**Background**
We train racing drivers at our own centres and take simulators to events. We build and repair this equipment ourselves. We need a racing simulator with four powered motions: pitch and roll of the cockpit, and pitch and roll of the seat against the cockpit. We will build 40 a year.

**Goals**
- Cockpit: at least 4° of pitch in all and 4° of roll each way. Seat: 8° and 4°. Roll is measured from mid-travel.
- Pitch rates of at least 10°/s for the cockpit and 20°/s for the seat.
- Riders up to 110 kg; pedal reach adjustable by at least 130 mm.
- A view on three screens.
- Parts and labour under 20,000 euros, without the control cabinet.

**Constraints**
- The cabinet gives 48 V and 1,400 W for motion and steering.
- With screens and leads it stands in a bay 2.8 m wide and 2.4 m deep. Without screens it passes a 900 mm doorway.
- At most 250 kg, screens included.
- Indoor use, eight hours a day.
- The steering wheel takes 500 N in any direction.
- Loss of power must not drop the rider. One fault in the stop circuit must not keep the drives powered.
- Closing gaps between seat and cockpit stay at 25 mm or more.
- Units that we already buy:
  - seat with M8 side mounts, 271 mm apart lengthwise and 420 mm across;
  - steering unit, 150 W, 8 N m, M6 from below on 110 x 100 mm;
  - pedal set, M6 on 220 x 210 mm;
  - screens, 1,090 x 640 mm, VESA 400 x 400.

Our workshop does general machining, sheet work, welding and printing. Outside suppliers cover casting, forging, moulding, extrusion, grinding, coating and circuit boards.

## Design

## What the rider's weight asks of four drives

x runs to the rider's right, y forward from the rear of the base, z up; sizes are in mm. The rider's 1,100 N acts near y = 720. On the seat stage, hinged at y = 925 and lifted 594 behind that, the rider alone puts 1,100 x 205 / 594 / 2 = 190 N on each lifting point. With the seat I estimate 230 N. The cockpit's lifting points see about 410 N each, also an estimate. Acceleration comes on top.

## Where to hinge two stages, and other forks

| Question | Options | Decision |
|---|---|---|
| Layout | Six legs under one platform: six drives, yet the seat doesn't move against the cockpit. Both hinges stacked under the seat: each joint is 90 high, so 180 before any plate. Hinges ahead of the rider's weight, lifts behind. | The last: four drives. The seat's joint starts at 182 high, within the height of the cockpit rails. |
| Hinge | Ball joint with a side link, or a two-axis universal joint | Universal joint: it holds yaw without a link |
| Cylinder | Flanged servo and coupling in line with the screw, or rotor on the screw's shaft | Rotor on the shaft: barrel and head leave only 131 of the 330 body for motor, bearings, brake and encoder |
| Screens | Flat row: 3 x 1,090 = 3,270, too wide for the bay. Outer two turned in 60°: 2,453 over the stand. | Turned in, on a free stand, so that the base passes the door and the drives don't move 35 kg of screens |

## Turning 100 mm of stroke into four motions

The cockpit pivots at y = 1,230. Two cylinders, leaning in 15.5°, lift its tail. Cylinder travel per radian of pitch is about 1,190, so 100 of stroke gives about 4.8°. For the seat it is 628, which gives 9.1°.

Roll comes from a difference within a pair. The controller allows 50 outside and 25 inside: 50 / (2 x 310) = 4.6° and 25 / 311 = 4.6°. Urethane buffers stop the seat at 6° if the controller fails.

The seat rate of 20°/s needs 0.349 x 628 = 219 mm/s. A 5 mm lead at 3,000 rpm gives 250 mm/s.

## One cylinder, used four times

The cost aim decides this: one design gives 160 alike each year, and one spare serves every position.

| Axis | Needs, steady | Drive, rated / peak | Brake holds |
|---|---|---|---|
| Outer, each | 410 N | 1,000 / 2,000 N | 1,257 N |
| Inner, each | 230 N | 1,000 / 2,000 N | 1,257 N |
| Steering, bought | – | 5 / 8 N m | – |

The motor gives 0.95 N m: 0.95 x 2π / 0.005 x 0.9 = 1,070 N. The spring-applied brake gives 1 N m, or 1 x 2π / 0.005 = 1,257 N. Two angular contact bearings take the thrust. An acetal ring on the flats of the barrel's eight-sided bore keeps the nut from turning. Bored seats at both barrel ends put the screw's bearings and the rod's bush on one axis.

## Yaw, the load that sizes the joints

When the outer drives work in opposition, their lean pushes the tail sideways: 2 x 2,000 x sin 15.5° x 1.23 m = 1,315 N m at the front joint. Each yoke therefore has two 8 mm dowels 106 apart, with 12.4 kN on each at the front joint. One enters a round hole and the other a slot that points at the first, so scatter in their distance doesn't matter. The pivot pins are 12 mm shoulder screws in PTFE-lined bushes.

## Frames, pins and arms

- **Rails:** tube 57 x 38 x 3.2. Suppose one drive's whole peak were reacted at the seat's joint, which overstates it. Then 1,930 N x 826 = 1.59 kN m acts at the first screw hole behind that joint's bridge. Over 6.9 cm³ that is 231 MPa, against 235.
- **Outer pins:** the eye sits 51 behind the rear frame, which clears a cylinder that has turned on its eyes. In the pin's body, 2,000 N x 41 / 523 mm³ = 157 MPa. Its nut's 90 N m puts about 37 kN, or 440 MPa, in the M12 stud, hence alloy steel.
- **Seat arms:** 6.35 S355, perforated and toed in 6° toward the top rod. At the drives' peak they see an estimated 150 MPa. Aluminium 5052 yields at 160 or little more, which is too close under a rider. S355 gives 355 / 150 = 2.4 against yield, at nearly three times the weight.
- **Wheel frame:** 500 N forward at the wheel gives 146 N m at each upright's foot, or 41 MPa.
- **Decks:** 3 mm aluminium saves about 13 kg over steel, which serves the mass limit.

## Materials and processes at forty machines a year

Forty a year and the cost aim rule out moulds and castings for the structure. The barrel alone gets an extrusion die, because its bore isn't round.

| Family | Material | Process, and what it asks |
|---|---|---|
| Base tubes, rails, wheel frame | S235 | Sawn and welded; rivet nuts for most M6 and M8 screws |
| Pedestal, seat plates, covers, trays | S235 | Laser cut and folded; slots where screws span welded parts |
| Rear frame, bridges, seat pan, foot brackets, seat arms | S355 | As above, with 7 mm bend radius, 9.6 in the arms |
| Arc plate, decks | 5052-H32 | Cut or punched; decks folded |
| Yokes, cylinder housings, pistons | 6061-T6 | Milled; mating seats bored in one set-up where possible |
| Barrels | 6063-T6 | Extruded, ends bored |
| Pins, rods, spacers | 42CrMo4 | Turned, nickel plated |
| Pivot blocks, rotor hubs, end shields, cylinder rods | C45 | Milled or turned |
| Guide rings; cylinder buffers | Acetal; NBR | Milled; cut from sheet |

Bought: seat, steering unit, pedals, screens, speakers, motors, ball screws, brakes, bearings, rod ends and connectors.

## Power and signals across two moving stages

Four driver boards and a hub lie in a tray under the front deck. One hybrid cable goes to each cylinder. The inner pair's cables loop behind the seat and run forward, crossing to the base by the front joint, where the frame moves least. The cockpit's loom has one plug at the pedestal.

Two relays in series feed the line from which the gate drives and brakes are powered. A stop removes torque and closes the brakes without the processor.

Each driver board measures what it draws from the 48 V line, and the controller holds the sum of the four to 1,200 W. This cap must work before any two drives run together, since a pair at its peak draws as much as all four at rated output.

## Building it and getting back in

1. Weld and coat the frames; build the cylinders aside.
2. Fit boards, foot brackets and pedestal to the base, plug in the leads, then screw down the decks.
3. Build the cockpit aside with seat plates, inner cylinders, arms and pan.
4. Lower it onto the front joint and fit the outer cylinders.
5. Add seat, pedals, steering and screens.

An outer cylinder comes off after the arc plate, its spacer and its foot bolt. An inner one needs the top rod drawn, which is slower. After a power cut each pair is lowered onto its home switches.

## Check against the brief

| Target | Verdict |
|---|---|
| Cockpit pitch 4°, roll 4° | Met: 4.8° and 4.6°. Roll shares the stroke, so none is left at its ends |
| Seat pitch 8°, roll 4° | Met: 9.1° and 4.6°, with the same limit |
| 10 and 20°/s | Met: 12 and 23°/s |
| 110 kg rider | Drives and brakes suffice: at most 410 N steady against 1,000 N rated and 1,257 N held. The seat arms aren't proven until their strain test; all to be tested with ballast |
| Pedal reach 130 mm | Met: 150 |
| Three screens | Met: three of 1,090 x 640 on one stand |
| Mounts of units already bought | Met: seat 271 x 420, steering 110 x 100, pedals 220 x 210, screens 400 x 400 |
| 48 V, 1,400 W | Lifting at full speed takes 1,280 N x 0.25 = 320 W. All drives at rated output with steering take about 1,340 W before losses, and the 60 W left won't cover those of four motors. So the controller caps the drives' joint draw at 1,200 W, losses included. With 150 W for steering and 4 x 6 = 24 W for the brakes that makes 1,374 W, at the cost of some acceleration; to be tested |
| Bay 2.8 x 2.4 m | Met: 2.45 x 2.17 m with mains plugs |
| 900 mm doorway | Met: 809 |
| 250 kg | 214 to 235 kg estimated; to be weighed |
| Eight hours a day | Motor heat to be tested, fatigue of the rails to be worked out |
| 500 N on the wheel | Uprights 41 MPa under a forward push; a sideways push, which also twists the frame, the deck and the steering unit's mount are to be tested |
| Power loss; single fault | Brakes hold three times the steady load; two stop channels, to be tested |
| 25 mm gaps | Missed at the roll buffers, where about 12 mm is open under the pan at rest, and inside the seat's joint, where 16 mm is open between block and yoke and between yoke and pan, and roll leaves 21 mm between yoke and bridge. A bellows from bridge to pan must enclose the joint and both buffers, to keep fingers out; its room beside the inner cylinders' cables is to be worked out. Elsewhere 29 mm is estimated, to be measured |
| 20,000 euros | Not costed, which must be done before release; shared cylinders and mould-free structure serve it |

Some weak spots remain. The rails have little margin in the load case above, which leaves out the leaning drive's sideways pull, the notch at the screw hole and fatigue; a full sum must settle whether they need a thicker wall. The pedestal's dowel holes see 326 MPa of bearing at the drives' peak, but its S235 yields at 235, so it needs thicker plate or a welded pad there, with longer dowels and screws to suit. The front bridge's holes see as much against 355, which is too close for a load that reverses, and need the same. The stress in the seat arms is only an estimate, so they still need a strain test. One inner cylinder can't run its stroke alone, because the roll buffers stop it.

Two points are open, and the model that follows doesn't contain them yet: the bellows and the thicker metal round the front joint's dowels, which hold up its release.

design.py (build123d, millimetres) builds the pieces and their assembly, and ends with product, the parts list, where each made piece names the folder of its shop programs. Its other words: bodies: what moves as one, the first standing still; joins: how the copies of a body hold; joints: a tree, each at 0 in the pose drawn; stops: copies that meet at the end of a range; loops: pins that close a linkage; couples: gears, screws, belts and cables; cables: drawn only; order: each copy with the way it comes from, and how far; show: about six seconds of the product at work; carries: the load of its use; yearly: how many are made in a year; spec: the ratings, loads, sizes and flows of such a product; drives: what moves each axis; tools: tool points with their payload. Part 1 of 4:

FILE: design.py
"""T3R four-motion driving simulator.

The cockpit lies on a universal joint at its nose and hangs at its tail from two electric cylinders.
The seat lies on a second universal joint and hangs by its arms from two more. x is the rider's right, y forward.
"""

import functools
import math

from build123d import *


def sin(degrees):
    return math.sin(math.radians(degrees))


def cos(degrees):
    return math.cos(math.radians(degrees))


def tan(degrees):
    return math.tan(math.radians(degrees))


SIDES = (-1, 1)  # left, right
LOW = (Align.CENTER, Align.CENTER, Align.MIN)
HIGH = (Align.CENTER, Align.CENTER, Align.MAX)

# Stock and standard sizes
PLATE = 4.76  # brackets; also their inside bend radius
WIDE_R = 7  # inside bend radius of those in S355
WIDE_BEND = PLATE + WIDE_R
WALL, TUBE_R = 3.175, 4.8  # frame tubes
LEAD_IN = 0.5
EDGE_BREAK, PLAIN_HOLE = 0.3, 36  # brushed on the long plates that a hand meets; smaller round holes are only deburred
PITCH = {3: 0.5, 4: 0.7, 5: 0.8, 6: 1, 8: 1.25, 10: 1.5, 12: 1.75}  # ISO 261 coarse
CLEAR = {3: 3.4, 4: 4.5, 5: 5.5, 6: 6.6, 8: 9, 10: 10.5}  # ISO 273
RIVET_NUT = {6: (9, 12, 13.5, 6.5), 8: (11, 14, 15.5, 8)}  # countersunk, in the tubes' walls: body, head, length as set, thread
CORE = {3: 2.5, 4: 3.3, 5: 4.2, 6: 5, 8: 6.8, 10: 8.5, 12: 10.2}  # tap drills
SLOT_L = {6: 10, 8: 12}  # screws that span two welded tubes sit in slots

# Base
MAT_T, MAT_MARGIN = 5, 30
BASE_W, BASE_L, BASE_TOP, BASE_TUBE = 800, 1360, 60, 50.8
BASE_X = (BASE_W - BASE_TUBE) / 2  # middle of a side tube
BASE_Z = BASE_TOP - BASE_TUBE / 2
BASE_INNER = BASE_W - 2 * BASE_TUBE
BAND_T = 3.04
SEAM_Y, PEDESTAL_Y = 600, 1100  # the deck's seam and front edge, each over a cross tube
DUCT_D, DUCT_X, FEED_X = 35, 150, 50  # holes in the cross tubes, which pass the cylinders' cables and the feeds with their plugs
DUCT_XS = (-DUCT_X, -FEED_X, FEED_X, DUCT_X)
TAB_T, TAB_LEG, TAB_Z, FOOT_IN = 6.35, 75, 26, 24  # tabs of the levelling feet
DECK_T, DECK_LIP, DECK_GAP, DECK_PLAY = 3.04, 25, 1, 1.5  # the play lies between each lip and its tube
TREAD_L, TREAD_W, TREAD_H, TREAD_PITCH = 22, 4, 1.2, 34  # treads embossed in plain sheet
REAR_BOLT_Y = 39
REAR_DECK_SCREWS = [(s * BASE_X, y) for s in SIDES for y in (300, 560)] + [(s * 100, REAR_BOLT_Y) for s in SIDES]
FRONT_DECK_SCREWS = [(s * BASE_X, y) for s in SIDES for y in (640, 850, 1060)]

# Foot brackets and posts
BRACKET_X, BRACKET_Y, BRACKET_TOP = 146, 250, 112  # where the diagonal meets rear and side; height of the walls
BRACKET_BOLTS = [(BASE_X, 140), (BASE_X, 195), (300, REAR_BOLT_Y), (225, REAR_BOLT_Y)]
BRACKET_DUCT = (270, 87)
SLOT_W = 14
POST_X, POST_Y, POST_D, POST_WALL, POST_TOP = 348, 88, 48.3, 2, 700
TIP_H, TIP_W, TIP_R, TIP_OUT, TIP_TOE, TIP_HOLES, TIP_PITCH = 215, 64, 17, 40, 30, 11, 12

# Cockpit frame
RAIL_W, RAIL_H, RAIL_X, RAIL_Z, RAIL_END = 38.1, 57.15, 194, 175, 1420
RAIL_TOP, RAIL_OUT, RAIL_IN = RAIL_Z + RAIL_H / 2, RAIL_X + RAIL_W / 2, RAIL_X - RAIL_W / 2
CROSS_TUBE_Y = 350
BRIDGE_L, BRIDGE_H = 150, 35  # channels that carry the pivots
FRAME_W, FRAME_BOTTOM, FRAME_TOP, FRAME_DIP, FRAME_FLANGE = 480, 135, 556, 472, 48
WINDOW = [(38, 205, 16), (195, 205, 16), (195, 412, 8), (38, 362, 8)]
FRAME_SPARES, FRAME_SPARE_D = (28, 53), 10  # under each pin
DOUBLER = [(228, 550, 6), (192, 550, 10), (152, 512, 12), (190, 456, 12), (228, 456, 6)]  # on the frame's front, behind each pin
ARC_W, ARC_DIP = 56, 441

# Universal joints. They alone hold a stage against yaw: the outer drives give 660 N m, 1320 at their peak, which is 13 kN on a pin or dowel
BLOCK, BLOCK_H, BLOCK_HOLE = 88.9, 31.75, 24
YOKE_L, YOKE_W, YOKE_H, YOKE_BASE, YOKE_PIN, YOKE_R, YOKE_BOLTS = 120.65, 44.45, 63.5, 12.7, 45, 18, (72, 24)
PIN_D, PIN_L, PIN_SEAT, PIN_BUSH_D, PIN_BUSH_L, PIN_FLANGE = 12, 30, 14, 14, 12, 1
DOWEL_D, DOWEL_L, DOWEL_IN, DOWEL_SEAT, DOWEL_HOLE, DOWEL_X = 8, 20, 14, 7.98, 8.02, 53  # pressed into the yoke; the plate's holes are reamed F7
DOWELS = [(s * DOWEL_X, 0) for s in SIDES]
DOWEL_SLOT = 9  # a plate's second hole is this long toward the first, which takes up the scatter of their distance; its flanks bear the yaw
YOKE_GAP = BLOCK + 2 * PIN_FLANGE + 0.2
FRONT_PIVOT, SEAT_PIVOT = Vector(0, 1230, 142), Vector(0, 925, 227)
SEAT_ROLL, ROLL_STOP_X, ROLL_POST_D, BUMP_D, BUMP_H, BUMP_R, BUMP_STUD = 6, 120, 31.75, 30, 20, 20, 16  # stops under the middle of the pan

# Pedestal
PEDESTAL_L, PEDESTAL_TOP = 230, FRONT_PIVOT.Z - YOKE_PIN
CHEEK_TOP, CHEEK_FLOOR, CHEEK_BOLTS = 122, 50, (-65, 65)
PEDESTAL_WINDOW = [(345, -88, 8), (386, -88, 8), (386, 88, 8), (275, 88, 8)]
SOCKETS = {"supply": (-250, 0, 24), "command": (-250, 42, 16), "sound": (-250, 76, 16), "loom": (256, -40, 27)}  # x, y, thread
SOCKET_H, SOCKET_TAIL = 14, 16
HARNESS_X, HARNESS_Y, HARNESS_D = 90, -35, 32

# Cylinder
EYES, STROKE, DRAWN_OUT, LEAD = 450, 100, 10, 5
# ISO 12240-4 series K: length, ball's width and diameter, eye's width and diameter, shank, hexagon, thread
ROD_ENDS = {10: (43, 14, 19.05, 10.5, 26, 15, 17, 20), 12: (50, 16, 22.23, 12, 30, 17.5, 19, 22)}
(EYE_L, BALL_W, *_), (TOP_EYE_L, TOP_BALL_W, *_) = ROD_ENDS.values()
JAM, TOP_JAM = 5, 6  # ISO 4035
CASE, CASE_R, TIE, TIE_L, SPIGOT = 63.5, 3, 49, 150, 2  # square of the body and of its screws
TIES = [(x * TIE / 2, y * TIE / 2) for x in SIDES for y in SIDES]
TAIL_Z, BRAKE_HOUSING_Z, SHIELD_Z, MOTOR_Z, BARREL_Z, HEAD_Z = EYE_L + JAM, 57.5, 104, 110, 179, 362  # joints of the body
ELBOW_Y, ELBOW_M, ELBOW_DROP, ELBOW_ARM, ELBOW_REACH = 19.5, 16, 17, 18, 50  # the cylinder's socket, and the end of its plug
ELBOW_THREAD, ELBOW_BORE, INSERT_L = 8, 13, 14
ENCODER_L, ENCODER_W, ENCODER_HOLES, STANDOFF, BOARD_T = 40, 20, 32, 6, 1.6
ENCODER_Z = BRAKE_HOUSING_Z + SPIGOT + STANDOFF
BRAKE_D, BRAKE_L, BRAKE_PCD, BRAKE_ROOM = 56, 29, 48, 58
LEAD_ANGLE, LEAD_R, LEAD_IN_R, LEAD_W = 118, 29, 24, 7  # groove for the motor's and brake's leads
BRAKE_SCREWS = [(BRAKE_PCD / 2 * cos(LEAD_ANGLE + a), BRAKE_PCD / 2 * sin(LEAD_ANGLE + a)) for a in (60, 180, 300)]
STATOR_D, STATOR_Z, STACK, WINDING, WINDING_ROOM, ROTOR_BORE = 50, 120, 32, 4, 48, 26
GLUE_GAP = 0.05
SHAFT_D, TAIL_D, SHAFT_END, SCREW_D, SCREW_END = 12, 8, 76, 16, 338
BEARING_D, BEARING_W, SHOULDER_D, TAIL_BEARING_D, TAIL_BEARING_W, TAIL_SHOULDER_D = 28, 8, 24, 16, 5, 14  # 7001 and 688
BEARING_Z, TAIL_SEAT_D = BARREL_Z - 2 * BEARING_W, TAIL_BEARING_D - 0.01  # N7
RETAINER_D, RETAINER_T, RETAINER_PCD, RETAINER_THREAD = 46, 3.04, 37, 9
NIP, SHOULDER_RELIEF, SCREW_HOLE = 0.3, 0.5, 17.5  # the outer rings stand proud by NIP, so that the retainer clamps them
RETAINER_SCREWS = [(RETAINER_PCD / 2 * cos(a), RETAINER_PCD / 2 * sin(a)) for a in range(0, 360, 90)]
HUB_Z, HUB_COLLAR, HUB_NOSE, KEY, KEY_DEPTH, KEY_L, KEY_Z = STATOR_Z - 1, 29, 18, 4, 1.8, 20, 138  # DIN 6885
HOLDER_Z, HOLDER_D, HOLDER_L, HOLDER_EDGE, MAGNET_D, MAGNET_H = 69.5, 11, 14.5, 0.3, 6, 2.5
BORE_AF, BORE_DIAGONAL = 50, 52  # eight-sided bore, as extruded
BARREL_SEAT, BARREL_PILOT, BARREL_SPIGOT, HEAD_NOSE = 56, 55.95, 3, 44  # bored seats put the screw's bearings and the rod's bush on one axis
BARREL_THREAD, BUFFER_D, BUFFER_T, NUT_BUFFER_D, NUT_BUFFER_T, NUT_BUFFER_NOTCH, OVERRUN = 21, 40, 3, 44, 5, 11, 3
NUT_D, NUT_L, NUT_FLANGE, NUT_FLANGE_T, NUT_PCD, NUT_THREAD = 28, 42, 48, 10, 38, 13
NUT_SCREWS = [(NUT_PCD / 2 * cos(a), NUT_PCD / 2 * sin(a)) for a in range(45, 360, 90)]
NUT_Z = BARREL_Z + BARREL_SPIGOT + NUT_BUFFER_T + OVERRUN + DRAWN_OUT
PISTON_D, PISTON_T, PISTON_NECK, PISTON_AF, PISTON_Z = 47.625, 48, 47, 42, NUT_Z + NUT_FLANGE_T
GUIDE_L, GUIDE_PLAY, GUIDE_FIT = 16, 0.6, 0.1  # acetal ring on the piston's flats: play in the barrel and on the piston
NUT_SEAT = NUT_L - NUT_FLANGE_T + 0.5
ROD_D, ROD_PLAY = 25, 0.05
ROD_M, ROD_PITCH, ROD_THREAD, ROD_SEAT, ROD_BORE, ROD_BORE_L = 22, 1.5, 11, 4, 17, 110
STUD_L, ROD_STUD_L, STUD_IN = 35, 40, 16
ROD_Z = PISTON_Z + PISTON_T - ROD_SEAT
ROD_L = EYES - TOP_EYE_L - TOP_JAM - ROD_Z
HEAD_SPIGOT = HEAD_Z - (PISTON_Z + PISTON_T - DRAWN_OUT + STROKE + BUFFER_T + OVERRUN)
# The home switch lies in a slot of the barrel, beside the piston's magnet at the bottom of the stroke
HOME_MAGNET, HOME_MAGNET_AT = 6, (19.5 * cos(60), 19.5 * sin(60))
SWITCH_X, SWITCH_W, SWITCH_L, SWITCH_SLOT, SWITCH_HOLE, SWITCH_HOLE_Z = 16.5, 4, 24, (4.1, 4.5), 6.5, 69
SWITCH_Z = PISTON_Z + PISTON_T - DRAWN_OUT - HOME_MAGNET / 2
BUSH_D, BUSH_L, BUSH_FLANGE, BUSH_FLANGE_T, WIPER_D, WIPER_T = 28, 16.5, 35, 1.5, 33, 5
COVER, COVER_T, COVER_L, COVER_TOP, COVER_HOLE = 70, 2.28, 313, 380, 28
COVER_SCREWS = [(s * 15.5, COVER_TOP - down) for down in (26, 62, 180) for s in SIDES]
HEAD_TOP, COVER_REAR = COVER_TOP - COVER_T, -CASE / 2 - COVER_T

# Outer cylinders and their pins
OUTER_FOOT, OUTER_LEAN = Vector(333, 0, 100), 15.5
OUTER_EYE = OUTER_FOOT + Vector(-sin(OUTER_LEAN), 0, cos(OUTER_LEAN)) * EYES
ROD_BAR, NECK_D, NECK_L, ROD_TAP = 17.462, 13, 5, 22  # cross rods and spacers; the neck lets a rod end tilt
CONE_WASHER, SHORT_SPACER, PIN_SPACER, LONG_SPACER = NECK_L, 16, 37, 49
JOURNAL, SLEEVE_WALL, TOP_NECK_D = 11.98, 2.6, 15.4  # the upper eyes sit on plain steel, between sleeves of tube
LUG_Y, ARC_Y = BALL_W / 2 + CONE_WASHER, TOP_BALL_W / 2 + PIN_SPACER
FRAME_Y = 51  # clears the corner of a cover that has turned as far as its rod ends let it
COLLAR_AF, COLLAR_L, ARC_STUD, ARC_THREAD, ARC_TAP, ARC_PIN_HOLE = 25.4, 6, 27, 21, 17, 12.5

# Seat plates, inner cylinders and seat arms
SEAT_PLATE_X = 176
SEAT_PLATE = [(292, 213), (282, 250, 20), (430, 402, 24), (560, 252, 160), (720, 232, 300), (770, 232, 12), (780, 213)]
SEAT_PLATE_END, RELIEF = 935, 3  # under the pan only the foot goes on, which leaves 25 for a finger at the roll stops
SEAT_PLATE_RODS, SEAT_PLATE_SPARES = [(434, 366), (392, 330), (360, 300)], [(336, 276), (322, 262), (308, 248)]
SEAT_PLATE_BOLT_X, SEAT_PLATE_BOLT_YS = 202, (490, 528, 566, 826, 864, 902)
LINK_X, LINK_R = 126, 18  # outer face of a link plate
LINK_BAR, LINK_HOLE, LINK_SPIGOT, LINK_SPIGOT_L, LINK_TAP = 22.225, 14, 13.85, 4.3, 28  # two bars, whose spigots sit in the seat plates
INNER_FOOT, INNER_RAKE = Vector(LINK_X + SHORT_SPACER + BALL_W / 2, 300, 312), 4
ARM_T, ARM_W, ARM_RAKE, ARM_TOE, ARM_STRAIGHT, ARM_R, ARM_BEND_Y, ARM_BEND_R = 6.35, 70, 24, 6, 241, 400, 700, 9.6
ARM_HOLE_D, ARM_HOLES, ARM_ROD_AT, ARM_SPARE_AT, ARM_EYELET_AT = 40, (72, 124, 176, 238, 290, 342, 458, 522), 207, 398, 38
ARM_TOP_HOLE, ARM_ROD_HOLE = 13, 11.5
WEDGE_T, WEDGE_D, WEDGE_BORE, WEDGE_PIN, WEDGE_PIN_L, WEDGE_PIN_R = 4, 25.4, 12.7, 3, 12, 9.5
ARM_TOP_X = SEAT_PLATE_X + WEDGE_T - ARM_ROD_AT * sin(ARM_RAKE) * sin(ARM_TOE)  # inner face at the top rod
TOP_EYE_X = ARM_TOP_X - WEDGE_T - LONG_SPACER - TOP_BALL_W / 2
INNER_LEAN = math.degrees(math.asin((INNER_FOOT.X - TOP_EYE_X) / EYES))
INNER_EYE = INNER_FOOT + Vector(-sin(INNER_LEAN), cos(INNER_LEAN) * sin(INNER_RAKE), cos(INNER_LEAN) * cos(INNER_RAKE)) * EYES
ARM_ROD = Vector(0, INNER_EYE.Y + ARM_ROD_AT * sin(ARM_RAKE) * cos(ARM_TOE), INNER_EYE.Z - ARM_ROD_AT * cos(ARM_RAKE))
ARM_X = ARM_TOP_X + (ARM_BEND_Y - INNER_EYE.Y) * tan(ARM_TOE)  # inner face beside the seat
ARM_NOSE = [(860, 338, 400), (1003, 394, 24), (1060, 350, 30)]  # the upper edge stays high over the flange's relief
SEAT_BOLTS, SEAT_BOLT_STEP, SEAT_SLOT = [(735, 324), (1002, 372)], 15, 17  # two more slots under each set the seat lower
PAN_TILT, PAN_REAR, PAN_FRONT, PAN_W, PAN_LIP, PAN_LIP_W, ARM_FLANGE = 10, 90, 125, 400, 30, 290, 34
ARM_HEEL = [(65, -4, 60), (24, 12, 40), (0, 11, 10)]  # the lower edge sweeps into the flange's relief: behind the flange, above its root, radius
PAN_BOLTS = [(s * 184, y) for s in SIDES for y in (-55, 88)]

# Bucket seat. Rows: the shell's middle line (y, z), the rim (y, z), half the width, how full the section is, thickness
SEAT_T, SHELL_FROM, SHELL_TO = 34, 4, 9
SEAT_ROWS = [(351, 1076, 381, 1080, 88, 0.45, 8), (352, 1068, 390, 1072, 107, 0.45, 24), (354, 1048, 406, 1054, 124, 0.45, 34),
             (361, 1000, 434, 1006, 137, 0.48, 34), (372, 940, 470, 944, 155, 0.5, 34), (386, 885, 510, 886, 196, 0.52, 34),
             (401, 830, 560, 838, 250, 0.56, 34), (418, 775, 610, 792, 274, 0.6, 34), (436, 715, 610, 738, 270, 0.62, 34),
             (456, 655, 584, 682, 244, 0.62, 34), (481, 585, 588, 628, 232, 0.64, 34), (520, 490, 636, 572, 230, 0.68, 34),
             (574, 385, 690, 520, 232, 0.72, 34), (655, 304, 744, 482, 236, 0.74, 34), (765, 286, 812, 460, 240, 0.75, 34),
             (880, 308, 900, 462, 242, 0.75, 34), (985, 344, 985, 466, 238, 0.75, 34), (1050, 372, 1042, 460, 230, 0.72, 34),
             (1074, 380, 1066, 448, 218, 0.7, 24), (1084, 382, 1078, 438, 204, 0.68, 8)]
SHELL_EDGE = [(250, 955), (384, 955, 40), (456, 845, 200), (556, 765, 50), (530, 650, 80), (650, 505, 200), (790, 425, 200), (1025, 430, 30), (1045, 200), (250, 200)]
BELT_SLOT, BELT_RIM, BELT_REACH, SEAT_BOSS_D, SEAT_BOSS_L = (84, 40), 12, 15, 28, 42
SPINE_W, SPINE_H, SPINE_ZS = 110, 6, (400, 810)  # rib down the shell's back

# Wheel frame and pedal cradle
STRUT_W, STRUT_H, STRUT_WALL, STRUT_R = 31.75, 44.45, 2.1, 3.2
STRUT_X = RAIL_OUT - STRUT_W / 2
UPRIGHT_Y, UPRIGHT_LEAN, TOP_ARM_Z, TOP_ARM_END = 1385, 19, 655, 1170
UPRIGHT_L = (TOP_ARM_Z - RAIL_TOP) / cos(UPRIGHT_LEAN)
CORNER_Y = UPRIGHT_Y + UPRIGHT_L * sin(UPRIGHT_LEAN)
CORNER_MITRE = (90 + UPRIGHT_LEAN) / 2
TOP_BAR_BACK, GUSSET_LEG = 12, 85
FOOT_PLATE = [(1140, 150, 6), (1470, 150, 60), (1545, 450, 22), (1450, 450, 12), (1368, 212, 130), (1140, 212, 6)]
CRADLE = [(1300, 232, 18), (1440, 160, 60), (1610, 160, 30), (1625, 330, 40), (1535, 440, 60), (1470, 476, 16), (1465, 290, 50), (1310, 275, 18)]
CRADLE_PIVOT, KNOB_AT, CRADLE_TILTS = (1350, 220), (1519, 424), (0, 4, 8)  # the knobs go through one of three holes, which tilt the pedals away
FOOT_PLATE_X, SHIM_D, SHIM_T = RAIL_OUT + PLATE, 24, 2  # washers, chosen at assembly, fill the play between cradle and foot plates
CRADLE_X = FOOT_PLATE_X + SHIM_T
BEARER, BEARER_YS, BEARER_BOLT_X = 31.75, (1500, 1580), 158
PEDAL_TRAY_W, PEDAL_TRAY_L, PEDAL_TRAY_Y, PEDAL_REACH = 344, 390, 1485, 150  # the tray slides on the bearers, and stands at the middle of its reach
PEDAL_BOLTS = [(s * 110, y) for s in SIDES for y in (-60, 150)]
PEDAL_FLOOR, PEDAL_SOCKET = 3.4, (148, 135, 150)  # under the screws' heads
PEDAL_XS, PEDAL_PIVOT, PEDAL_ARM, PEDAL_RAKE, PEDAL_SWING = (-95, 0, 95), (105, 290), 165, 22, 15
WHEEL_DECK_L, WHEEL_DECK_LIP = 190, 50
WHEEL_DECK_Z = TOP_ARM_Z + STRUT_H / 2
WHEEL_DECK_BOLTS = (30, 160)  # from the arm's end
WHEEL_BOLTS = [(s * 55, y) for s in SIDES for y in (60, 160)]
WHEEL_BACK, WHEEL_FORWARD = 35, 15  # the wheel base slides in slots
WHEEL_BASE_L, WHEEL_BEZEL = 215, 14
WHEEL_D, WHEEL_GRIP, WHEEL_TILT, WHEEL_RISE, WHEEL_REACH = 320, 32, 12, 84, 105
STOP_AT, STOP_HOLE = (-145, 70), 22.3  # the rider's stop button
SPEAKER_Y, SPEAKER_AF, SPEAKER_L = 1400, 96, 110

# Electrics under the front deck
TRAY_W, TRAY_T, TRAY_LIP, TRAY_Z = 460, 1.9, 9.5, 11.5
CLINCH_D, CLINCH_H, EARTH_HOLE = 4.2, 8, 5.4  # self-clinching standoffs M3, and the earth's nut M4
TRAY_L, TRAY_Y = PEDESTAL_Y - SEAM_Y - BASE_TUBE, (PEDESTAL_Y + SEAM_Y) / 2
DRIVER_L, DRIVER_W, HUB_L, HUB_W, BOARD_MARGIN = 120, 90, 130, 100, 5
DRIVER_Y, HUB_BUS_Y, HUB_INLET_XS = 105, 13, (-44, -21, 4, 37)
DRIVERS = [Location((x * DUCT_X, y * DRIVER_Y), (0, 0, 90 + 90 * y)) for y in SIDES for x in SIDES]
BOARD_Z = TRAY_Z + CLINCH_H
# Latching connectors: width, height, depth of the header, length of the plug outside it
HEADERS = {"motor": (34.8, 10, 12.8, 10), "bus": (18, 10, 12.8, 10), "supply": (12.6, 12.6, 14.8, 14), "command": (21.7, 7.4, 9.9, 8), "sound": (15.7, 7.4, 9.9, 8),
           "loom": (27.7, 7.4, 9.9, 8), "encoder": (13.3, 4.2, 4.1, 2.5), "home": (5.8, 4.2, 4.1, 2.5)}
# Their pins, measured back from the mouth: columns, pitch, the two rows, hole; then x of the pegs and their row
PINS_OF = {"motor": (8, 4.2, (13.9, 19.4), 1.8, (-14.7, 14.7), 6.6), "bus": (4, 4.2, (13.9, 19.4), 1.8, (-6.3, 6.3), 6.6), "supply": (2, 5.7, (15.9, 21.4), 1.8, (0,), 8.6),
           **{kind: (columns, 3, (8.92, 11.92), 1.02, (-peg, peg), 4.6) for kind, columns, peg in (("command", 6, 5.35), ("sound", 4, 2.35), ("loom", 8, 8.35))}}
# Round plugs of the cockpit's loom, by their thread: pitch, depth, diameter, length
ROUND_PLUGS = {8: (1, 6, 10, 30), 16: (0.75, 8, 18.5, 48), 23: (1, 9, 26, 60)}
PEG_D = 3
# Where the headers' mouths lie on their boards; each looks along its own y
DRIVER_MOTOR, DRIVER_BUS = Location((0, -DRIVER_W / 2, BOARD_T), (0, 0, 180)), Pos(0, DRIVER_W / 2, BOARD_T)
HUB_BUSES = [Location((x * HUB_L / 2, y * HUB_BUS_Y, BOARD_T), (0, 0, -90 * x)) for y in SIDES for x in SIDES]
HUB_INLETS = {kind: Pos(x, HUB_W / 2, BOARD_T) for kind, x in zip(SOCKETS, HUB_INLET_XS)}
ENCODER_HEADER, HOME_HEADER = (Location((x, 3, 0), (0, 180, 0)) for x in (-3.6, 7.6))

# Cable ways on the cockpit
CABLE_D, CONDUIT_D, CLIP_D, CLIP_TAB, CLIP_T = 8, 16, 11, 11, 1.6
CLIP_SCREWS = [(s * (DUCT_X - CLIP_TAB), 0) for s in SIDES]
BRIDGE_CLIP_Y, LOOM_CLIP_X, LOOM_CLIP_Y = -42, RAIL_X + 7, 1290
UPRIGHT_CLIPS, TOP_ARM_CLIP = (170, 350), 105  # the loom runs on the inner faces of the right upright and top arm

# Screens and their stand
SCREEN_W, SCREEN_H, SCREEN_T, SCREEN_DEEP, BEZEL = 1090, 640, 20, 45, 12
SCREEN_Y, SCREEN_Z, SCREEN_TURN, SCREEN_GAP = 1750, 940, 60, 2
VESA = 400  # VESA MIS-F 400 x 400 M6
SCREEN_RAIL, SCREEN_RAIL_WALL, SCREEN_RAIL_R, SCREEN_RAIL_BEND = 25.4, 1.6, 2.5, 80
POLE_D, POLE_WALL, POLE_L, POLE_FOOT, POLE_BLOCK, POLE_BLOCK_H, POLE_PLAY = 38.1, 1.6, 1205, 6, 57.15, 50, 0.3
INNER_POLE_X, OUTER_POLE_AT = 500, SCREEN_W / 2 + 20  # each from the middle of its screen
RAIL_BACK = SCREEN_DEEP + SCREEN_RAIL / 2
RAIL_CORNER = SCREEN_W / 2 + SCREEN_GAP + RAIL_BACK * tan(SCREEN_TURN / 2)  # from the middle of a screen
RAIL_TAIL = OUTER_POLE_AT + POLE_BLOCK / 2
HEAD_ROOM = {6: 11, 8: 14}  # a screw's head passes one wall of the rail and bears on the other
BAY_Z, BAY_DEEP, MAINS_D, MAINS_PLUG_H = -120, 22, 7, 18  # the screens' sockets and leads
MAINS_PLUGS = [Pos(x, SCREEN_Y + 300, MAINS_PLUG_H / 2) for x in (-537, -460, -425)]


# ---------------------------------------------------------------- features that many pieces share


def outline(corners):
    """A face through corners (u, v) or (u, v, radius)."""
    area = sum(a[0] * b[1] - b[0] * a[1] for a, b in zip(corners, corners[1:] + corners[:1]))
    with BuildSketch() as sketch:
        Polygon(*[c[:2] for c in corners[::1 if area > 0 else -1]], align=None)
        for u, v, radius in (c for c in corners if any(c[2:])):
            fillet(sketch.vertices().sort_by_distance((u, v, 0))[0], radius)
    return sketch.sketch


def flipped(corners):
    return [(-c[0], *c[1:]) for c in reversed(corners)]


def holes(d, places):
    with Locations(*places):
        Circle(d / 2, mode=Mode.SUBTRACT)


def slots(m, places, turn=0, length=None):
    with Locations(*places):
        SlotOverall(length or SLOT_L[m], CLEAR[m], rotation=turn, mode=Mode.SUBTRACT)


def dowel_holes(place):
    """The round hole and the slot that take a yoke's dowels, through a plate on z = 0."""
    first, second = (place * Pos(spot) for spot in DOWELS)
    with BuildSketch() as seats:
        with Locations(first):
            Circle(DOWEL_HOLE / 2)
        with Locations(second):
            SlotOverall(DOWEL_SLOT, DOWEL_HOLE)
    extrude(seats.sketch, amount=PLATE, mode=Mode.SUBTRACT)


def fold(a, b, angle, t=PLATE, r=PLATE, on=Plane.XY):
    """Bends the sheet that lies on a plane at its edge a-b, up for a positive angle.
    Gives the flange's plane: x along the edge from a, y away from the bend."""
    a, b, up = on.from_local_coords(a), on.from_local_coords(b), on.z_dir * t
    edge = Plane(a, x_dir=b - a, z_dir=on.z_dir)
    centre = Pos(0, 0, t + r if angle > 0 else -r)
    axis = Axis((edge.location * centre).position, edge.x_dir * (1 if angle > 0 else -1))
    revolve(Face(Wire.make_polygon([a, b, b + up, a + up])), axis, abs(angle))
    return Plane(edge.location * centre * Rot(angle, 0, 0) * centre.inverse())


def lip(a, b, angle, height, t=PLATE, r=PLATE, corner=4):
    """A plain flange on the edge a-b, height high over its outside."""
    length, flat = math.dist(a, b), height - t - r
    with BuildSketch(fold(a, b, angle, t, r)) as flange:
        add(outline([(0, 0), (length, 0), (length, flat, corner), (0, flat, corner)]))
    extrude(flange.sketch, amount=t)


def break_edges(plate, size=EDGE_BREAK, t=PLATE):
    """Chamfers the outline and cut-outs of a plate on both faces, flat by flat up to each bend; a size of 0 leaves them as cut."""
    flats = plate.faces().filter_by(GeomType.PLANE).filter_by(lambda face: face.area > t * face.outer_wire().length / 2)
    bend_lines = [edge for bend in plate.faces().filter_by(GeomType.CYLINDER) for edge in bend.edges().filter_by(GeomType.LINE)]
    for face in flats if size else []:
        rim = [edge for edge in face.edges() if edge not in bend_lines and not (edge.is_closed and 2 * edge.radius < PLAIN_HOLE)]
        half = Solid.extrude(face, face.normal_at() * -t / 2)
        add(half - half.chamfer(size, None, rim), mode=Mode.SUBTRACT)


def turned(profile, mode=Mode.ADD):
    """Revolves the corners (radius, z) about z."""
    revolve(Plane.XZ * outline(profile), Axis.Z, mode=mode)


def ring(outer, inner, z0, z1, edge=0):
    """The corners of a ring or, without an inner diameter, a disc, with its outer edges broken."""
    r = outer / 2
    rim = [(r - edge, z0), (r, z0 + edge), (r, z1 - edge), (r - edge, z1)] if edge else [(r, z0), (r, z1)]
    return [(inner / 2, z0), *rim, (inner / 2, z1)]


def drilled_depth(m, depth):
    return depth + 3 * PITCH[m]


def tapped(m, depth, places):
    """Blind tapped holes, which go down z from each place."""
    core, full = CORE[m] / 2, drilled_depth(m, depth)
    section = outline([(0, 0), (m / 2, 0), (m / 2, -depth), (core, -depth), (core, -full), (0, -full - core / tan(59))])
    with Locations(*places):
        add(Solid.revolve((Plane.XZ * section).face(), 360, Axis.Z), mode=Mode.SUBTRACT)


def box_tube(w, h, wall, r, length, start=0):
    """Rectangular tube along z."""
    with BuildSketch(Plane.XY.offset(start)) as section:
        RectangleRounded(w, h, r)
        RectangleRounded(w - 2 * wall, h - 2 * wall, r - wall, mode=Mode.SUBTRACT)
    extrude(section.sketch, amount=length)


def wall_holes(d, places, height, depth=WALL + 1):
    """Holes at (x, z) in the +y wall of a tube that runs along z."""
    with Locations(*[Location((x, height / 2, z), (-90, 0, 0)) for x, z in places]):
        Cylinder(d / 2, depth, align=HIGH, mode=Mode.SUBTRACT)


def rivet_holes(m, places, height):
    """Countersunk holes for rivet nuts, placed like wall_holes."""
    body, head = RIVET_NUT[m][:2]
    wall_holes(body, places, height)
    with Locations(*[Location((x, height / 2, z), (-90, 0, 0)) for x, z in places]):
        Cone(body / 2, head / 2, (head - body) / 2, align=HIGH, mode=Mode.SUBTRACT)


def mitre(z, angle, keep):
    """Saws a tube off at z; the cut rises by angle toward +y."""
    split(bisect_by=Plane((0, 0, z), z_dir=(0, -sin(angle), cos(angle))), keep=keep)


def grid(x, y):
    return [(i * x / 2, j * y / 2) for i in SIDES for j in SIDES]


# ---------------------------------------------------------------- base

SIDE_TUBE_L = BASE_L - 2 * BASE_TUBE
PEDESTAL_MID = PEDESTAL_Y + PEDESTAL_L / 2
PEDESTAL_YOKE, BRIDGE_YOKE, PAN_YOKE = Pos(0, FRONT_PIVOT.Y - PEDESTAL_MID), Rot(0, 0, 90), Pos()  # where a yoke lies on each plate
SIDE_TUBE_M6 = [(0, BASE_L / 2 - y) for x, y in REAR_DECK_SCREWS + FRONT_DECK_SCREWS if x == BASE_X]
SIDE_TUBE_M8 = [(0, BASE_L / 2 - y) for y in [y for x, y in BRACKET_BOLTS if x == BASE_X] + [PEDESTAL_MID + y for y in CHEEK_BOLTS]]
REAR_TUBE_M6 = [(BASE_TUBE / 2 - y, x) for x, y in REAR_DECK_SCREWS if y == REAR_BOLT_Y]
REAR_TUBE_M8 = [(BASE_TUBE / 2 - y, s * x) for s in SIDES for x, y in BRACKET_BOLTS if y == REAR_BOLT_Y]


def make_mat():
    with BuildPart() as mat:
        with BuildSketch():
            RectangleRounded(BASE_W + 2 * MAT_MARGIN, BASE_L + 2 * MAT_MARGIN, 10)
        extrude(amount=MAT_T)
    return mat.part


def make_side_tube():
    with BuildPart() as tube:
        box_tube(BASE_TUBE, BASE_TUBE, WALL, TUBE_R, SIDE_TUBE_L, -SIDE_TUBE_L / 2)
        rivet_holes(6, SIDE_TUBE_M6, BASE_TUBE)
        rivet_holes(8, SIDE_TUBE_M8, BASE_TUBE)
    return tube.part


def make_rear_tube():
    with BuildPart() as tube:
        box_tube(BASE_TUBE, BASE_TUBE, WALL, TUBE_R, BASE_INNER, -BASE_INNER / 2)
        rivet_holes(6, REAR_TUBE_M6, BASE_TUBE)
        rivet_holes(8, REAR_TUBE_M8, BASE_TUBE)
    return tube.part


def make_front_tube():
    with BuildPart() as tube:
        box_tube(BASE_TUBE, BASE_TUBE, WALL, TUBE_R, BASE_INNER, -BASE_INNER / 2)
    return tube.part


def make_deck_tube():
    with BuildPart() as tube:
        box_tube(BASE_TUBE, BASE_TUBE, WALL, TUBE_R, BASE_INNER, -BASE_INNER / 2)
        with Locations(*[Location((0, 0, x), (0, 90, 0)) for x in DUCT_XS]):
            Cylinder(DUCT_D / 2, 2 * BASE_TUBE, mode=Mode.SUBTRACT)
    return tube.part


def make_corner_band():
    """A rolled quarter ring that closes a corner of the base."""
    with BuildPart() as band:
        with BuildSketch(Plane.XZ):
            with Locations((BASE_TUBE - BAND_T / 2, 0)):
                Rectangle(BAND_T, BASE_TUBE)
        revolve(axis=Axis.Z, revolution_arc=90)
    return band.part


def make_corner_lid():
    with BuildPart() as lid:
        with BuildSketch():
            Circle(BASE_TUBE - BAND_T)
            Rectangle(BASE_TUBE, BASE_TUBE, align=Align.MIN, mode=Mode.INTERSECT)
        extrude(amount=BAND_T)
    return lid.part


def make_foot_tab():
    with BuildPart() as tab:
        with BuildSketch():
            add(outline([(0, 0), (-TAB_LEG, 0), (-TAB_LEG, -10), (-10, -TAB_LEG), (0, -TAB_LEG)]))
            holes(10, [(-FOOT_IN, -FOOT_IN)])
        extrude(amount=TAB_T)
    return tab.part


def board_holes(length, width):
    return grid(length - 2 * BOARD_MARGIN, width - 2 * BOARD_MARGIN)


TRAY_HOLES = [(d.position.X + u, d.position.Y + v) for d in DRIVERS for u, v in board_holes(DRIVER_L, DRIVER_W)] + board_holes(HUB_L, HUB_W)
TRAY_EARTH = (-72, 110)


def make_tray():
    """Its lips, by which it is welded in, leave room for the ducts' sleeves."""
    x, y = TRAY_W / 2, TRAY_L / 2 - 2 * TRAY_T
    ends = [-x, *(duct + s * DUCT_D / 2 for duct in DUCT_XS for s in SIDES), x]
    with BuildPart() as tray:
        with BuildSketch():
            Rectangle(2 * x, 2 * y)
            holes(CLINCH_D, TRAY_HOLES)
            holes(EARTH_HOLE, [TRAY_EARTH])
        extrude(amount=TRAY_T)
        for s in SIDES:
            for a, b in zip(ends[::2], ends[1::2]):
                lip((s * a, s * y), (s * b, s * y), 90, TRAY_LIP, TRAY_T, TRAY_T, corner=2)
    return tray.part


DECK_X, DECK_BACK = BASE_W / 2 + DECK_PLAY - DECK_T, DECK_T - DECK_PLAY  # where a lip's bend begins
DECK_NOSE, DECK_SHOULDER = BRACKET_X - 4 * DECK_GAP, BRACKET_Y + 4 * DECK_GAP
REAR_DECK = [(DECK_NOSE, DECK_BACK), (DECK_X, DECK_SHOULDER), (DECK_X, SEAM_Y - DECK_GAP)]
FRONT_DECK = [(DECK_X, SEAM_Y + DECK_GAP), (DECK_X, PEDESTAL_Y - DECK_GAP)]


def treads(half, screws):
    """Place and angle of each tread on a deck panel, clear of its edges and screws."""
    corners = half + flipped(half)
    inside = lambda x, y: all(((b[0] - a[0]) * (y - a[1]) - (b[1] - a[1]) * (x - a[0])) / math.dist(a, b) > TREAD_L for a, b in zip(corners, corners[1:] + corners[:1]))
    across = int(DECK_X / TREAD_PITCH)
    spots = [(i * TREAD_PITCH, half[0][1] + 25 + j * TREAD_PITCH, 45 if (i + j) % 2 else -45) for j in range(int(SEAM_Y / TREAD_PITCH)) for i in range(-across, across + 1)]
    return [(x, y, a) for x, y, a in spots if inside(x, y) and all(math.dist((x, y), p) > TREAD_L for p in screws)]


def embossed(panel, form, spots):
    """The panel with the form pressed up through it at each spot (x, y, angle)."""
    foot, *skin = form.faces().sort_by(Axis.Z)
    *faces, one, other = panel.faces().sort_by(SortBy.AREA)
    for side in (one, other):
        places = [Location((x, y, side.center().Z), (0, 0, angle)) for x, y, angle in spots]
        faces.append(Face(side.outer_wire(), side.inner_wires() + [place * foot.outer_wire() for place in places]))
        faces += [place * face for place in places for face in skin]
    return Part([Solid(Shell(faces))])


def plain_deck(half, screws, lips, edge_break=EDGE_BREAK):
    with BuildPart() as deck:
        with BuildSketch():
            add(outline(half + flipped(half)))
            for x, y in screws:
                slots(6, [(x, y)], 90 * (y == REAR_BOLT_Y))  # across its tube
        extrude(amount=DECK_T)
        for a, b in lips:
            lip(a, b, -90, DECK_LIP, DECK_T, DECK_T, corner=0)
        break_edges(deck, edge_break, DECK_T)
    return deck.part


def deck_panel(half, screws, lips):
    with BuildPart() as tread:
        with BuildSketch():
            Rectangle(TREAD_L + 2 * TREAD_H, TREAD_W + 2 * TREAD_H)
        extrude(amount=TREAD_H, taper=45)
    return embossed(plain_deck(half, screws, lips), tread.part, treads(half, screws))


def side_lips(near, far):
    return [(far, near), ((-near[0], near[1]), (-far[0], far[1]))]


REAR_DECK_LIPS, FRONT_DECK_LIPS = side_lips(*REAR_DECK[1:]) + [(REAR_DECK[0], (-DECK_NOSE, DECK_BACK))], side_lips(*FRONT_DECK)


def make_rear_deck():
    return deck_panel(REAR_DECK, REAR_DECK_SCREWS, REAR_DECK_LIPS)


def make_front_deck():
    return deck_panel(FRONT_DECK, FRONT_DECK_SCREWS, FRONT_DECK_LIPS)


def make_foot_bracket_right():
    """A three-cornered floor with a wall to the rear, which carries the cylinder's pin, and one to the side."""
    rear_y, side_x = LUG_Y + WIDE_BEND, BASE_W / 2 - WIDE_BEND
    start_x, end_x = BRACKET_X + rear_y, OUTER_FOOT.X + 19
    start_y, end_y = BASE_TUBE + 2, BRACKET_Y - WIDE_BEND
    rise = BASE_TOP + WIDE_BEND
    high = BRACKET_TOP - rise
    with BuildPart() as bracket:
        with BuildSketch():
            add(outline([(start_x, rear_y), (end_x, rear_y), (end_x, rear_y + 5), (side_x - 5, start_y), (side_x, start_y), (side_x, end_y)]))
            for x, y in BRACKET_BOLTS:
                slots(8, [(x, y)], 90 * (x == BASE_X))  # along its tube
            holes(HARNESS_D, [BRACKET_DUCT])
            holes(10, [(POST_X - 12, POST_Y)])  # vents the post
        extrude(amount=PLATE)
        length = end_x - start_x
        with BuildSketch(fold((end_x, rear_y), (start_x, rear_y), 90, r=WIDE_R)):
            add(outline([(0, 0), (length, 0), (length, high / 2, 8), (length - 30, high, 12), (0, high, 14)]))
            holes(CLEAR[10], [(end_x - OUTER_FOOT.X, OUTER_FOOT.Z - rise)])
            with Locations((length / 2 + 2, high / 2 + 4)):
                SlotOverall(76, SLOT_W, mode=Mode.SUBTRACT)
        extrude(amount=PLATE)
        length = end_y - start_y
        with BuildSketch(fold((side_x, end_y), (side_x, start_y), 90, r=WIDE_R)):
            add(outline([(0, 0), (length, 0), (length, high, 10), (20, high, 10), (0, high / 2, 8)]))
            with Locations((length / 2 + 6, high / 2 + 4)):
                SlotOverall(116, SLOT_W, mode=Mode.SUBTRACT)
        extrude(amount=PLATE)
    return bracket.part


def make_foot_bracket_left():
    return mirror(make_foot_bracket_right(), Plane.YZ)


POST_L = POST_TOP - BASE_TOP - PLATE


def make_post():
    with BuildPart() as post:
        turned(ring(POST_D, POST_D - 2 * POST_WALL, 0, POST_L))
    return post.part


def make_post_tip():
    """Caps the post; its blade has a row of holes for a speaker."""
    edge, half, top = TIP_OUT - 2 * PLATE, TIP_W / 2, TIP_H - 2 * PLATE - TIP_R
    with BuildPart() as tip:
        with BuildSketch():
            add(outline([(edge, -half), (edge, half), (-half, half, half - 2), (-half, -half, half - 2)]))
        extrude(amount=PLATE)
        with BuildSketch(fold((edge, half), (edge, -half), 90)):
            add(outline([(0, 0), (TIP_W, 0), (half + TIP_R, top + TIP_R, TIP_R - 1), (half - TIP_R, top + TIP_R, TIP_R - 1)]))
            holes(CLEAR[6], [(half, top - k * TIP_PITCH) for k in range(TIP_HOLES)])
        extrude(amount=PLATE)
    return tip.part


def make_pedestal(edge_break=EDGE_BREAK):
    x, y, high = BASE_W / 2 - PLATE, PEDESTAL_L / 2 - 2 * PLATE, PEDESTAL_TOP - BASE_TOP - 2 * PLATE
    notch = CHEEK_FLOOR - PLATE + 1  # clears the cheek's floor
    with BuildPart() as pedestal:
        with BuildSketch():
            Rectangle(2 * x, 2 * y)
            for window in (PEDESTAL_WINDOW, flipped(PEDESTAL_WINDOW)):
                add(outline(window), mode=Mode.SUBTRACT)
            holes(CLEAR[10], [(u, FRONT_PIVOT.Y - PEDESTAL_MID + v) for u, v in grid(*YOKE_BOLTS)])
            holes(HARNESS_D, [(s * HARNESS_X, HARNESS_Y) for s in SIDES])
            for u, v, d in SOCKETS.values():
                holes(d + 0.4, [(u, v)])
        extrude(amount=PLATE)
        half = [(x, 0), (x, high - 2 * PLATE), (x - PLATE, high - PLATE), (x - notch, high - PLATE), (x - notch, high)]
        for s in SIDES:
            with BuildSketch(fold((-s * x, s * y), (s * x, s * y), -90)):
                with Locations((x, 0)):
                    add(outline(half + flipped(half)))
            extrude(amount=PLATE)
        break_edges(pedestal, edge_break)
        dowel_holes(PEDESTAL_YOKE)
    return pedestal.part


def make_pedestal_cheek():
    y, edge, high = PEDESTAL_L / 2, BASE_TUBE / 2 - 2 * PLATE, CHEEK_TOP - BASE_TOP - 2 * PLATE
    inner = BASE_TUBE / 2 - CHEEK_FLOOR
    with BuildPart() as cheek:
        with BuildSketch():
            add(outline([(edge, -y), (edge, y), (inner, y, 4), (inner, -y, 4)]))
            slots(8, [(0, v) for v in CHEEK_BOLTS])
        extrude(amount=PLATE)
        with BuildSketch(fold((edge, y), (edge, -y), 90)):
            add(outline([(0, 0), (2 * y, 0), (2 * y, high - 22, 8), (2 * y - 28, high, 12), (28, high, 12), (0, high - 22, 8)]))
            with Locations((y, high - 13)):
                SlotOverall(130, SLOT_W - 2, mode=Mode.SUBTRACT)
        extrude(amount=PLATE)
    return cheek.part


# ---------------------------------------------------------------- universal joints


DOWEL_DEPTH = DOWEL_IN + 2


def make_yoke():
    """Stands on z = 0; its pins lie along x."""
    with BuildPart() as yoke:
        with BuildSketch(Plane.YZ):
            add(outline([(-YOKE_W / 2, 0), (YOKE_W / 2, 0), (YOKE_W / 2, YOKE_H, YOKE_R), (-YOKE_W / 2, YOKE_H, YOKE_R)]))
            holes(PIN_BUSH_D, [(0, YOKE_PIN)])
        extrude(amount=YOKE_L / 2, both=True)
        with Locations((0, 0, YOKE_BASE)):
            Box(YOKE_GAP, YOKE_W, YOKE_H, align=LOW, mode=Mode.SUBTRACT)
        with Locations(*grid(*YOKE_BOLTS)):
            Hole(5)
        for u, v in DOWELS:
            with Locations((u, v)):
                Cylinder(DOWEL_SEAT / 2, DOWEL_DEPTH, align=LOW, mode=Mode.SUBTRACT)
    return yoke.part


def make_pivot_block():
    with BuildPart() as block:
        Box(BLOCK, BLOCK, BLOCK_H)
        Hole(BLOCK_HOLE / 2)
        with Locations(*[Rot(0, 0, turn) * Location((BLOCK / 2, 0, 0), (0, 90, 0)) for turn in range(0, 360, 90)]):
            Cylinder(5, BLOCK / 2 - BLOCK_HOLE / 4, align=HIGH, mode=Mode.SUBTRACT)
            Cylinder(PIN_D / 2, PIN_SEAT, align=HIGH, mode=Mode.SUBTRACT)
            Cone(PIN_D / 2, PIN_D / 2 + LEAD_IN, LEAD_IN, align=HIGH, mode=Mode.SUBTRACT)
    return block.part


# The pan's underside meets the dome of a bump stop at SEAT_ROLL
ROLL_POST_L = round(YOKE_PIN + ((YOKE_PIN - BUMP_R) / cos(PAN_TILT) - ROLL_STOP_X * sin(SEAT_ROLL)) / cos(SEAT_ROLL) + BUMP_R - BUMP_H, 1)
ROLL_POST_END, ROLL_POST_TAP = (ROLL_POST_D / 2 - LEAD_IN, LEAD_IN), 19


def make_roll_post():
    return tie_rod(ROLL_POST_L, ROLL_POST_END, ROLL_POST_D, 8, ROLL_POST_TAP)


# ---------------------------------------------------------------- cockpit

RAIL_START = FRAME_Y + PLATE
RAIL_L = RAIL_END - RAIL_START


def rail_holes(side):
    return [(side * (SEAT_PLATE_BOLT_X - RAIL_X), RAIL_END - y) for y in SEAT_PLATE_BOLT_YS]


RAIL_M4 = [(LOOM_CLIP_X - RAIL_X, RAIL_END - LOOM_CLIP_Y)]
CROSS_TUBE_M4 = [(0, x) for x, _ in CLIP_SCREWS]


def make_rail_left():
    with BuildPart() as tube:
        box_tube(RAIL_W, RAIL_H, WALL, TUBE_R, RAIL_L)
        rivet_holes(6, rail_holes(-1), RAIL_H)
    return tube.part


def make_rail_right():
    with BuildPart() as tube:
        box_tube(RAIL_W, RAIL_H, WALL, TUBE_R, RAIL_L)
        rivet_holes(6, rail_holes(1), RAIL_H)
        wall_holes(4, RAIL_M4, RAIL_H)
    return tube.part


def make_cross_tube():
    with BuildPart() as tube:
        box_tube(RAIL_W, RAIL_H, WALL, TUBE_R, 2 * RAIL_IN, -RAIL_IN)
        wall_holes(4, CROSS_TUBE_M4, RAIL_H)
    return tube.part


def make_bridge():
    x, y = RAIL_IN, BRIDGE_L / 2 - WIDE_BEND
    with BuildPart() as bridge:
        with BuildSketch():
            Rectangle(2 * x, 2 * y)
            holes(CLEAR[10], grid(*YOKE_BOLTS[::-1]))
            holes(CLEAR[8], [(s * ROLL_STOP_X, 0) for s in SIDES])
            holes(4, [(u, BRIDGE_CLIP_Y) for u, _ in CLIP_SCREWS])
        extrude(amount=PLATE)
        for s in SIDES:
            lip((-s * x, s * y), (s * x, s * y), -90, BRIDGE_H, r=WIDE_R)
        dowel_holes(BRIDGE_YOKE)
    return bridge.part


def pin_holes(side):
    holes(ARC_PIN_HOLE, [(side * OUTER_EYE.X, OUTER_EYE.Z)])
    holes(FRAME_SPARE_D, [(side * OUTER_EYE.X, OUTER_EYE.Z - down) for down in FRAME_SPARES])

def make_rear_frame(edge_break=EDGE_BREAK):
    """Drawn upright in x and y, with the flanges toward -z."""
    x, horn, high = FRAME_W / 2 - WIDE_BEND, OUTER_EYE.X - 22, FRAME_TOP - FRAME_BOTTOM
    flat = FRAME_FLANGE - WIDE_BEND
    with BuildPart() as frame:
        with BuildSketch():
            with BuildLine():
                Polyline((-horn, FRAME_TOP), (-x, FRAME_TOP), (-x, FRAME_BOTTOM), (x, FRAME_BOTTOM), (x, FRAME_TOP), (horn, FRAME_TOP))
                ThreePointArc((horn, FRAME_TOP), (0, FRAME_DIP), (-horn, FRAME_TOP))
            make_face()
            for window in (WINDOW, flipped(WINDOW)):
                add(outline(window), mode=Mode.SUBTRACT)
            for s in SIDES:
                pin_holes(s)
        extrude(amount=PLATE)
        for a, b, radii in (((x, FRAME_TOP), (x, FRAME_BOTTOM), (8, 34)), ((-x, FRAME_BOTTOM), (-x, FRAME_TOP), (34, 8))):
            with BuildSketch(fold(a, b, -90, r=WIDE_R)):
                add(outline([(0, 0), (high, 0), (high, flat, radii[0]), (0, flat, radii[1])]))
            extrude(amount=PLATE)
        break_edges(frame, edge_break)
    return frame.part


def make_doubler():
    with BuildPart() as doubler:
        with BuildSketch():
            add(outline(DOUBLER))
            pin_holes(1)
        extrude(amount=PLATE)
    return doubler.part


# From the frame's rear face on z = 0: the hexagon, the body, the shoulder for the eye and its journal, which ends inside the spacer
ARC_SHOULDER, ARC_PIN_L = FRAME_Y - TOP_BALL_W / 2, FRAME_Y + ARC_Y - 1
ARC_PIN = [(COLLAR_AF / 2 - 1, COLLAR_L), (ROD_BAR / 2, COLLAR_L + 4), (ROD_BAR / 2, ARC_SHOULDER - NECK_L), (TOP_NECK_D / 2, ARC_SHOULDER), (JOURNAL / 2, ARC_SHOULDER),
           (JOURNAL / 2, ARC_PIN_L - LEAD_IN), (JOURNAL / 2 - LEAD_IN, ARC_PIN_L)]


def make_arc_pin():
    with BuildPart() as pin:
        hexagon(COLLAR_AF, 0, COLLAR_L)
        turned([(0, -ARC_STUD), (JOURNAL / 2 - 1, -ARC_STUD), (JOURNAL / 2, 1 - ARC_STUD), (JOURNAL / 2, COLLAR_L), *ARC_PIN, (0, ARC_PIN_L)])
        tapped(8, ARC_TAP, [(0, 0, ARC_PIN_L)])
    return pin.part


def make_arc_plate(edge_break=EDGE_BREAK):
    with BuildPart() as plate:
        with BuildSketch():
            SlotArc(Edge.make_three_point_arc((-OUTER_EYE.X, 0), (0, ARC_DIP - OUTER_EYE.Z), (OUTER_EYE.X, 0)), ARC_W)
            holes(CLEAR[8], [(-OUTER_EYE.X, 0)])
            slots(8, [(OUTER_EYE.X, 0)])
        extrude(amount=PLATE)
        break_edges(plate, edge_break)
    return plate.part


def make_seat_plate_right(edge_break=EDGE_BREAK):
    """Drawn in the cockpit's y and z, with its foot turned outward."""
    edge = RAIL_TOP + 2 * PLATE
    start, end = SEAT_PLATE[0][0], SEAT_PLATE[-1][0]
    flat, toe = RAIL_OUT - SEAT_PLATE_X - 2 * PLATE, end - SEAT_PLATE_END
    with BuildPart() as plate:
        with BuildSketch():
            add(outline([(start, edge), *SEAT_PLATE[1:-1], (end, edge)]))
            holes(CLEAR[10], SEAT_PLATE_RODS[:1])
            holes(LINK_HOLE, SEAT_PLATE_RODS[1:])
            holes(CLEAR[6], SEAT_PLATE_SPARES)
        extrude(amount=PLATE)
        with BuildSketch(fold((end, edge), (start, edge), 90)):
            add(outline([(0, 0), (end - start, 0), (end - start, flat, 8), (toe, flat, 8), (toe, RELIEF, 8), (0, RELIEF, 2)]))
            slots(6, [(end - y, SEAT_PLATE_BOLT_X - SEAT_PLATE_X - 2 * PLATE) for y in SEAT_PLATE_BOLT_YS], 90)
        extrude(amount=PLATE)
        break_edges(plate, edge_break)
    return plate.part


def make_seat_plate_left(edge_break=EDGE_BREAK):
    return mirror(make_seat_plate_right(edge_break), Plane.XY)


LINK_RODS = [*SEAT_PLATE_RODS[1:], (INNER_FOOT.Y, INNER_FOOT.Z)]


def make_link_plate():
    spots = [(y - INNER_FOOT.Y, z - INNER_FOOT.Z) for y, z in LINK_RODS]
    with BuildPart() as link:
        with BuildSketch():
            SlotArc(Edge.make_three_point_arc(*spots), 2 * LINK_R)
            holes(LINK_BAR + 0.2, spots[:2])
            holes(CLEAR[10], spots[2:])
        extrude(amount=PLATE)
    return link.part


LINK_BAR_L = 2 * (SEAT_PLATE_X + LINK_SPIGOT_L)
LINK_BAR_END = [(LINK_SPIGOT / 2 - LEAD_IN, 0), (LINK_SPIGOT / 2, LEAD_IN), (LINK_SPIGOT / 2, LINK_SPIGOT_L), (LINK_BAR / 2, LINK_SPIGOT_L)]  # radius, depth


def make_link_bar():
    """Runs from seat plate to seat plate through both link plates: 200 MPa at the drives' peak."""
    half = [(0, LINK_BAR_L / 2)] + [(r, LINK_BAR_L / 2 - depth) for r, depth in LINK_BAR_END]
    with BuildPart() as bar:
        turned(half + [(r, -z) for r, z in reversed(half)])
        tapped(10, LINK_TAP, [Rot(turn, 0, 0) * Pos(0, 0, LINK_BAR_L / 2) for turn in (0, 180)])
    return bar.part


def spacer_profile(length):
    """A sleeve for an M10 bolt, necked at z = 0, where it meets the ball of a rod end."""
    r, bore = ROD_BAR / 2, CLEAR[10] / 2
    return [(bore, 0), (NECK_D / 2, 0), (r - LEAD_IN, NECK_L - 1), (r - LEAD_IN, length), (bore, length)]


def spacer(length):
    with BuildPart() as sleeve:
        turned(spacer_profile(length))
    return sleeve.part


def make_cone_washer():
    return spacer(CONE_WASHER)


def make_short_spacer():
    return spacer(SHORT_SPACER)


TOP_SLEEVE_L = 2 * TOP_EYE_X - TOP_BALL_W


def sleeve(length, necks=1):
    """Tube over a journal, necked at z = 0 or at both ends, where it meets a ball."""
    bore, r = ROD_BAR / 2 - SLEEVE_WALL, ROD_BAR / 2
    far = [(r, length - NECK_L), (TOP_NECK_D / 2, length)] if necks == 2 else [(r, length)]
    with BuildPart() as tube:
        turned([(bore, 0), (TOP_NECK_D / 2, 0), (r, NECK_L), *far, (bore, length)])
    return tube.part


def make_pin_spacer():
    return sleeve(PIN_SPACER)


def make_long_spacer():
    return sleeve(LONG_SPACER)


def make_top_sleeve():
    return sleeve(TOP_SLEEVE_L, 2)


TOED_PLATE = ARM_T / cos(ARM_TOE)
TOP_NUT_X, TOP_ROD_THREAD = ARM_TOP_X + TOED_PLATE + WEDGE_T, 21
TOP_ROD_L = round(2 * (TOP_NUT_X + 16))


def make_top_rod():
    """Goes through both arms and both eyes. Its nuts load the sleeves with 30 kN, so that they open at 147 N m; the drives' peak gives 126."""
    with BuildPart() as rod:
        turned(ring(JOURNAL, 0, -TOP_ROD_L / 2, TOP_ROD_L / 2, 1))
    return rod.part


CROSS_ROD_L, LINK_ROD_L = 2 * SEAT_PLATE_X, 2 * (LINK_X - PLATE)
PLAIN_ROD_END = (ROD_BAR / 2 - LEAD_IN, LEAD_IN)


def tie_rod(length, end, bar=ROD_BAR, m=10, depth=ROD_TAP):
    """Bright bar, tapped at both ends; end is the radius and length of its chamfer."""
    half = [(0, length / 2), (end[0], length / 2), (bar / 2, length / 2 - end[1])]
    with BuildPart() as rod:
        turned(half + [(r, -z) for r, z in reversed(half)])
        tapped(m, depth, [Rot(turn, 0, 0) * Pos(0, 0, length / 2) for turn in (0, 180)])
    return rod.part


def make_cross_rod():
    return tie_rod(CROSS_ROD_L, PLAIN_ROD_END)


def make_link_rod():
    return tie_rod(LINK_ROD_L, PLAIN_ROD_END)


def clip_holes(zs, wall):
    """Tapped holes in the side wall of a strut that faces the rider's right knee."""
    with Locations(*[Location((-STRUT_W / 2, CLIP_TAB / 2, z), (0, -90, 0)) for z in zs]):
        Cylinder(2, wall + 1, align=HIGH, mode=Mode.SUBTRACT)


def make_upright():
    with BuildPart() as tube:
        box_tube(STRUT_W, STRUT_H, STRUT_WALL, STRUT_R, UPRIGHT_L + 2 * STRUT_H, -STRUT_H)
        mitre(0, UPRIGHT_LEAN, Keep.TOP)
        mitre(UPRIGHT_L, CORNER_MITRE, Keep.BOTTOM)
        clip_holes(UPRIGHT_CLIPS, STRUT_WALL)
    return tube.part


TOP_ARM_L = CORNER_Y - TOP_ARM_END
TOP_ARM_M6 = [(0, TOP_ARM_L - y) for y in WHEEL_DECK_BOLTS]


def make_top_arm():
    with BuildPart() as tube:
        box_tube(STRUT_W, STRUT_H, WALL, TUBE_R, TOP_ARM_L + STRUT_H, -STRUT_H)
        mitre(0, -CORNER_MITRE, Keep.TOP)
        rivet_holes(6, TOP_ARM_M6, STRUT_H)
        clip_holes([TOP_ARM_CLIP], WALL)
        with Locations(Location((0, 0, CORNER_Y - SPEAKER_Y), (0, 90, 0))):
            Cylinder(CLEAR[6] / 2, 2 * STRUT_W, mode=Mode.SUBTRACT)
    return tube.part
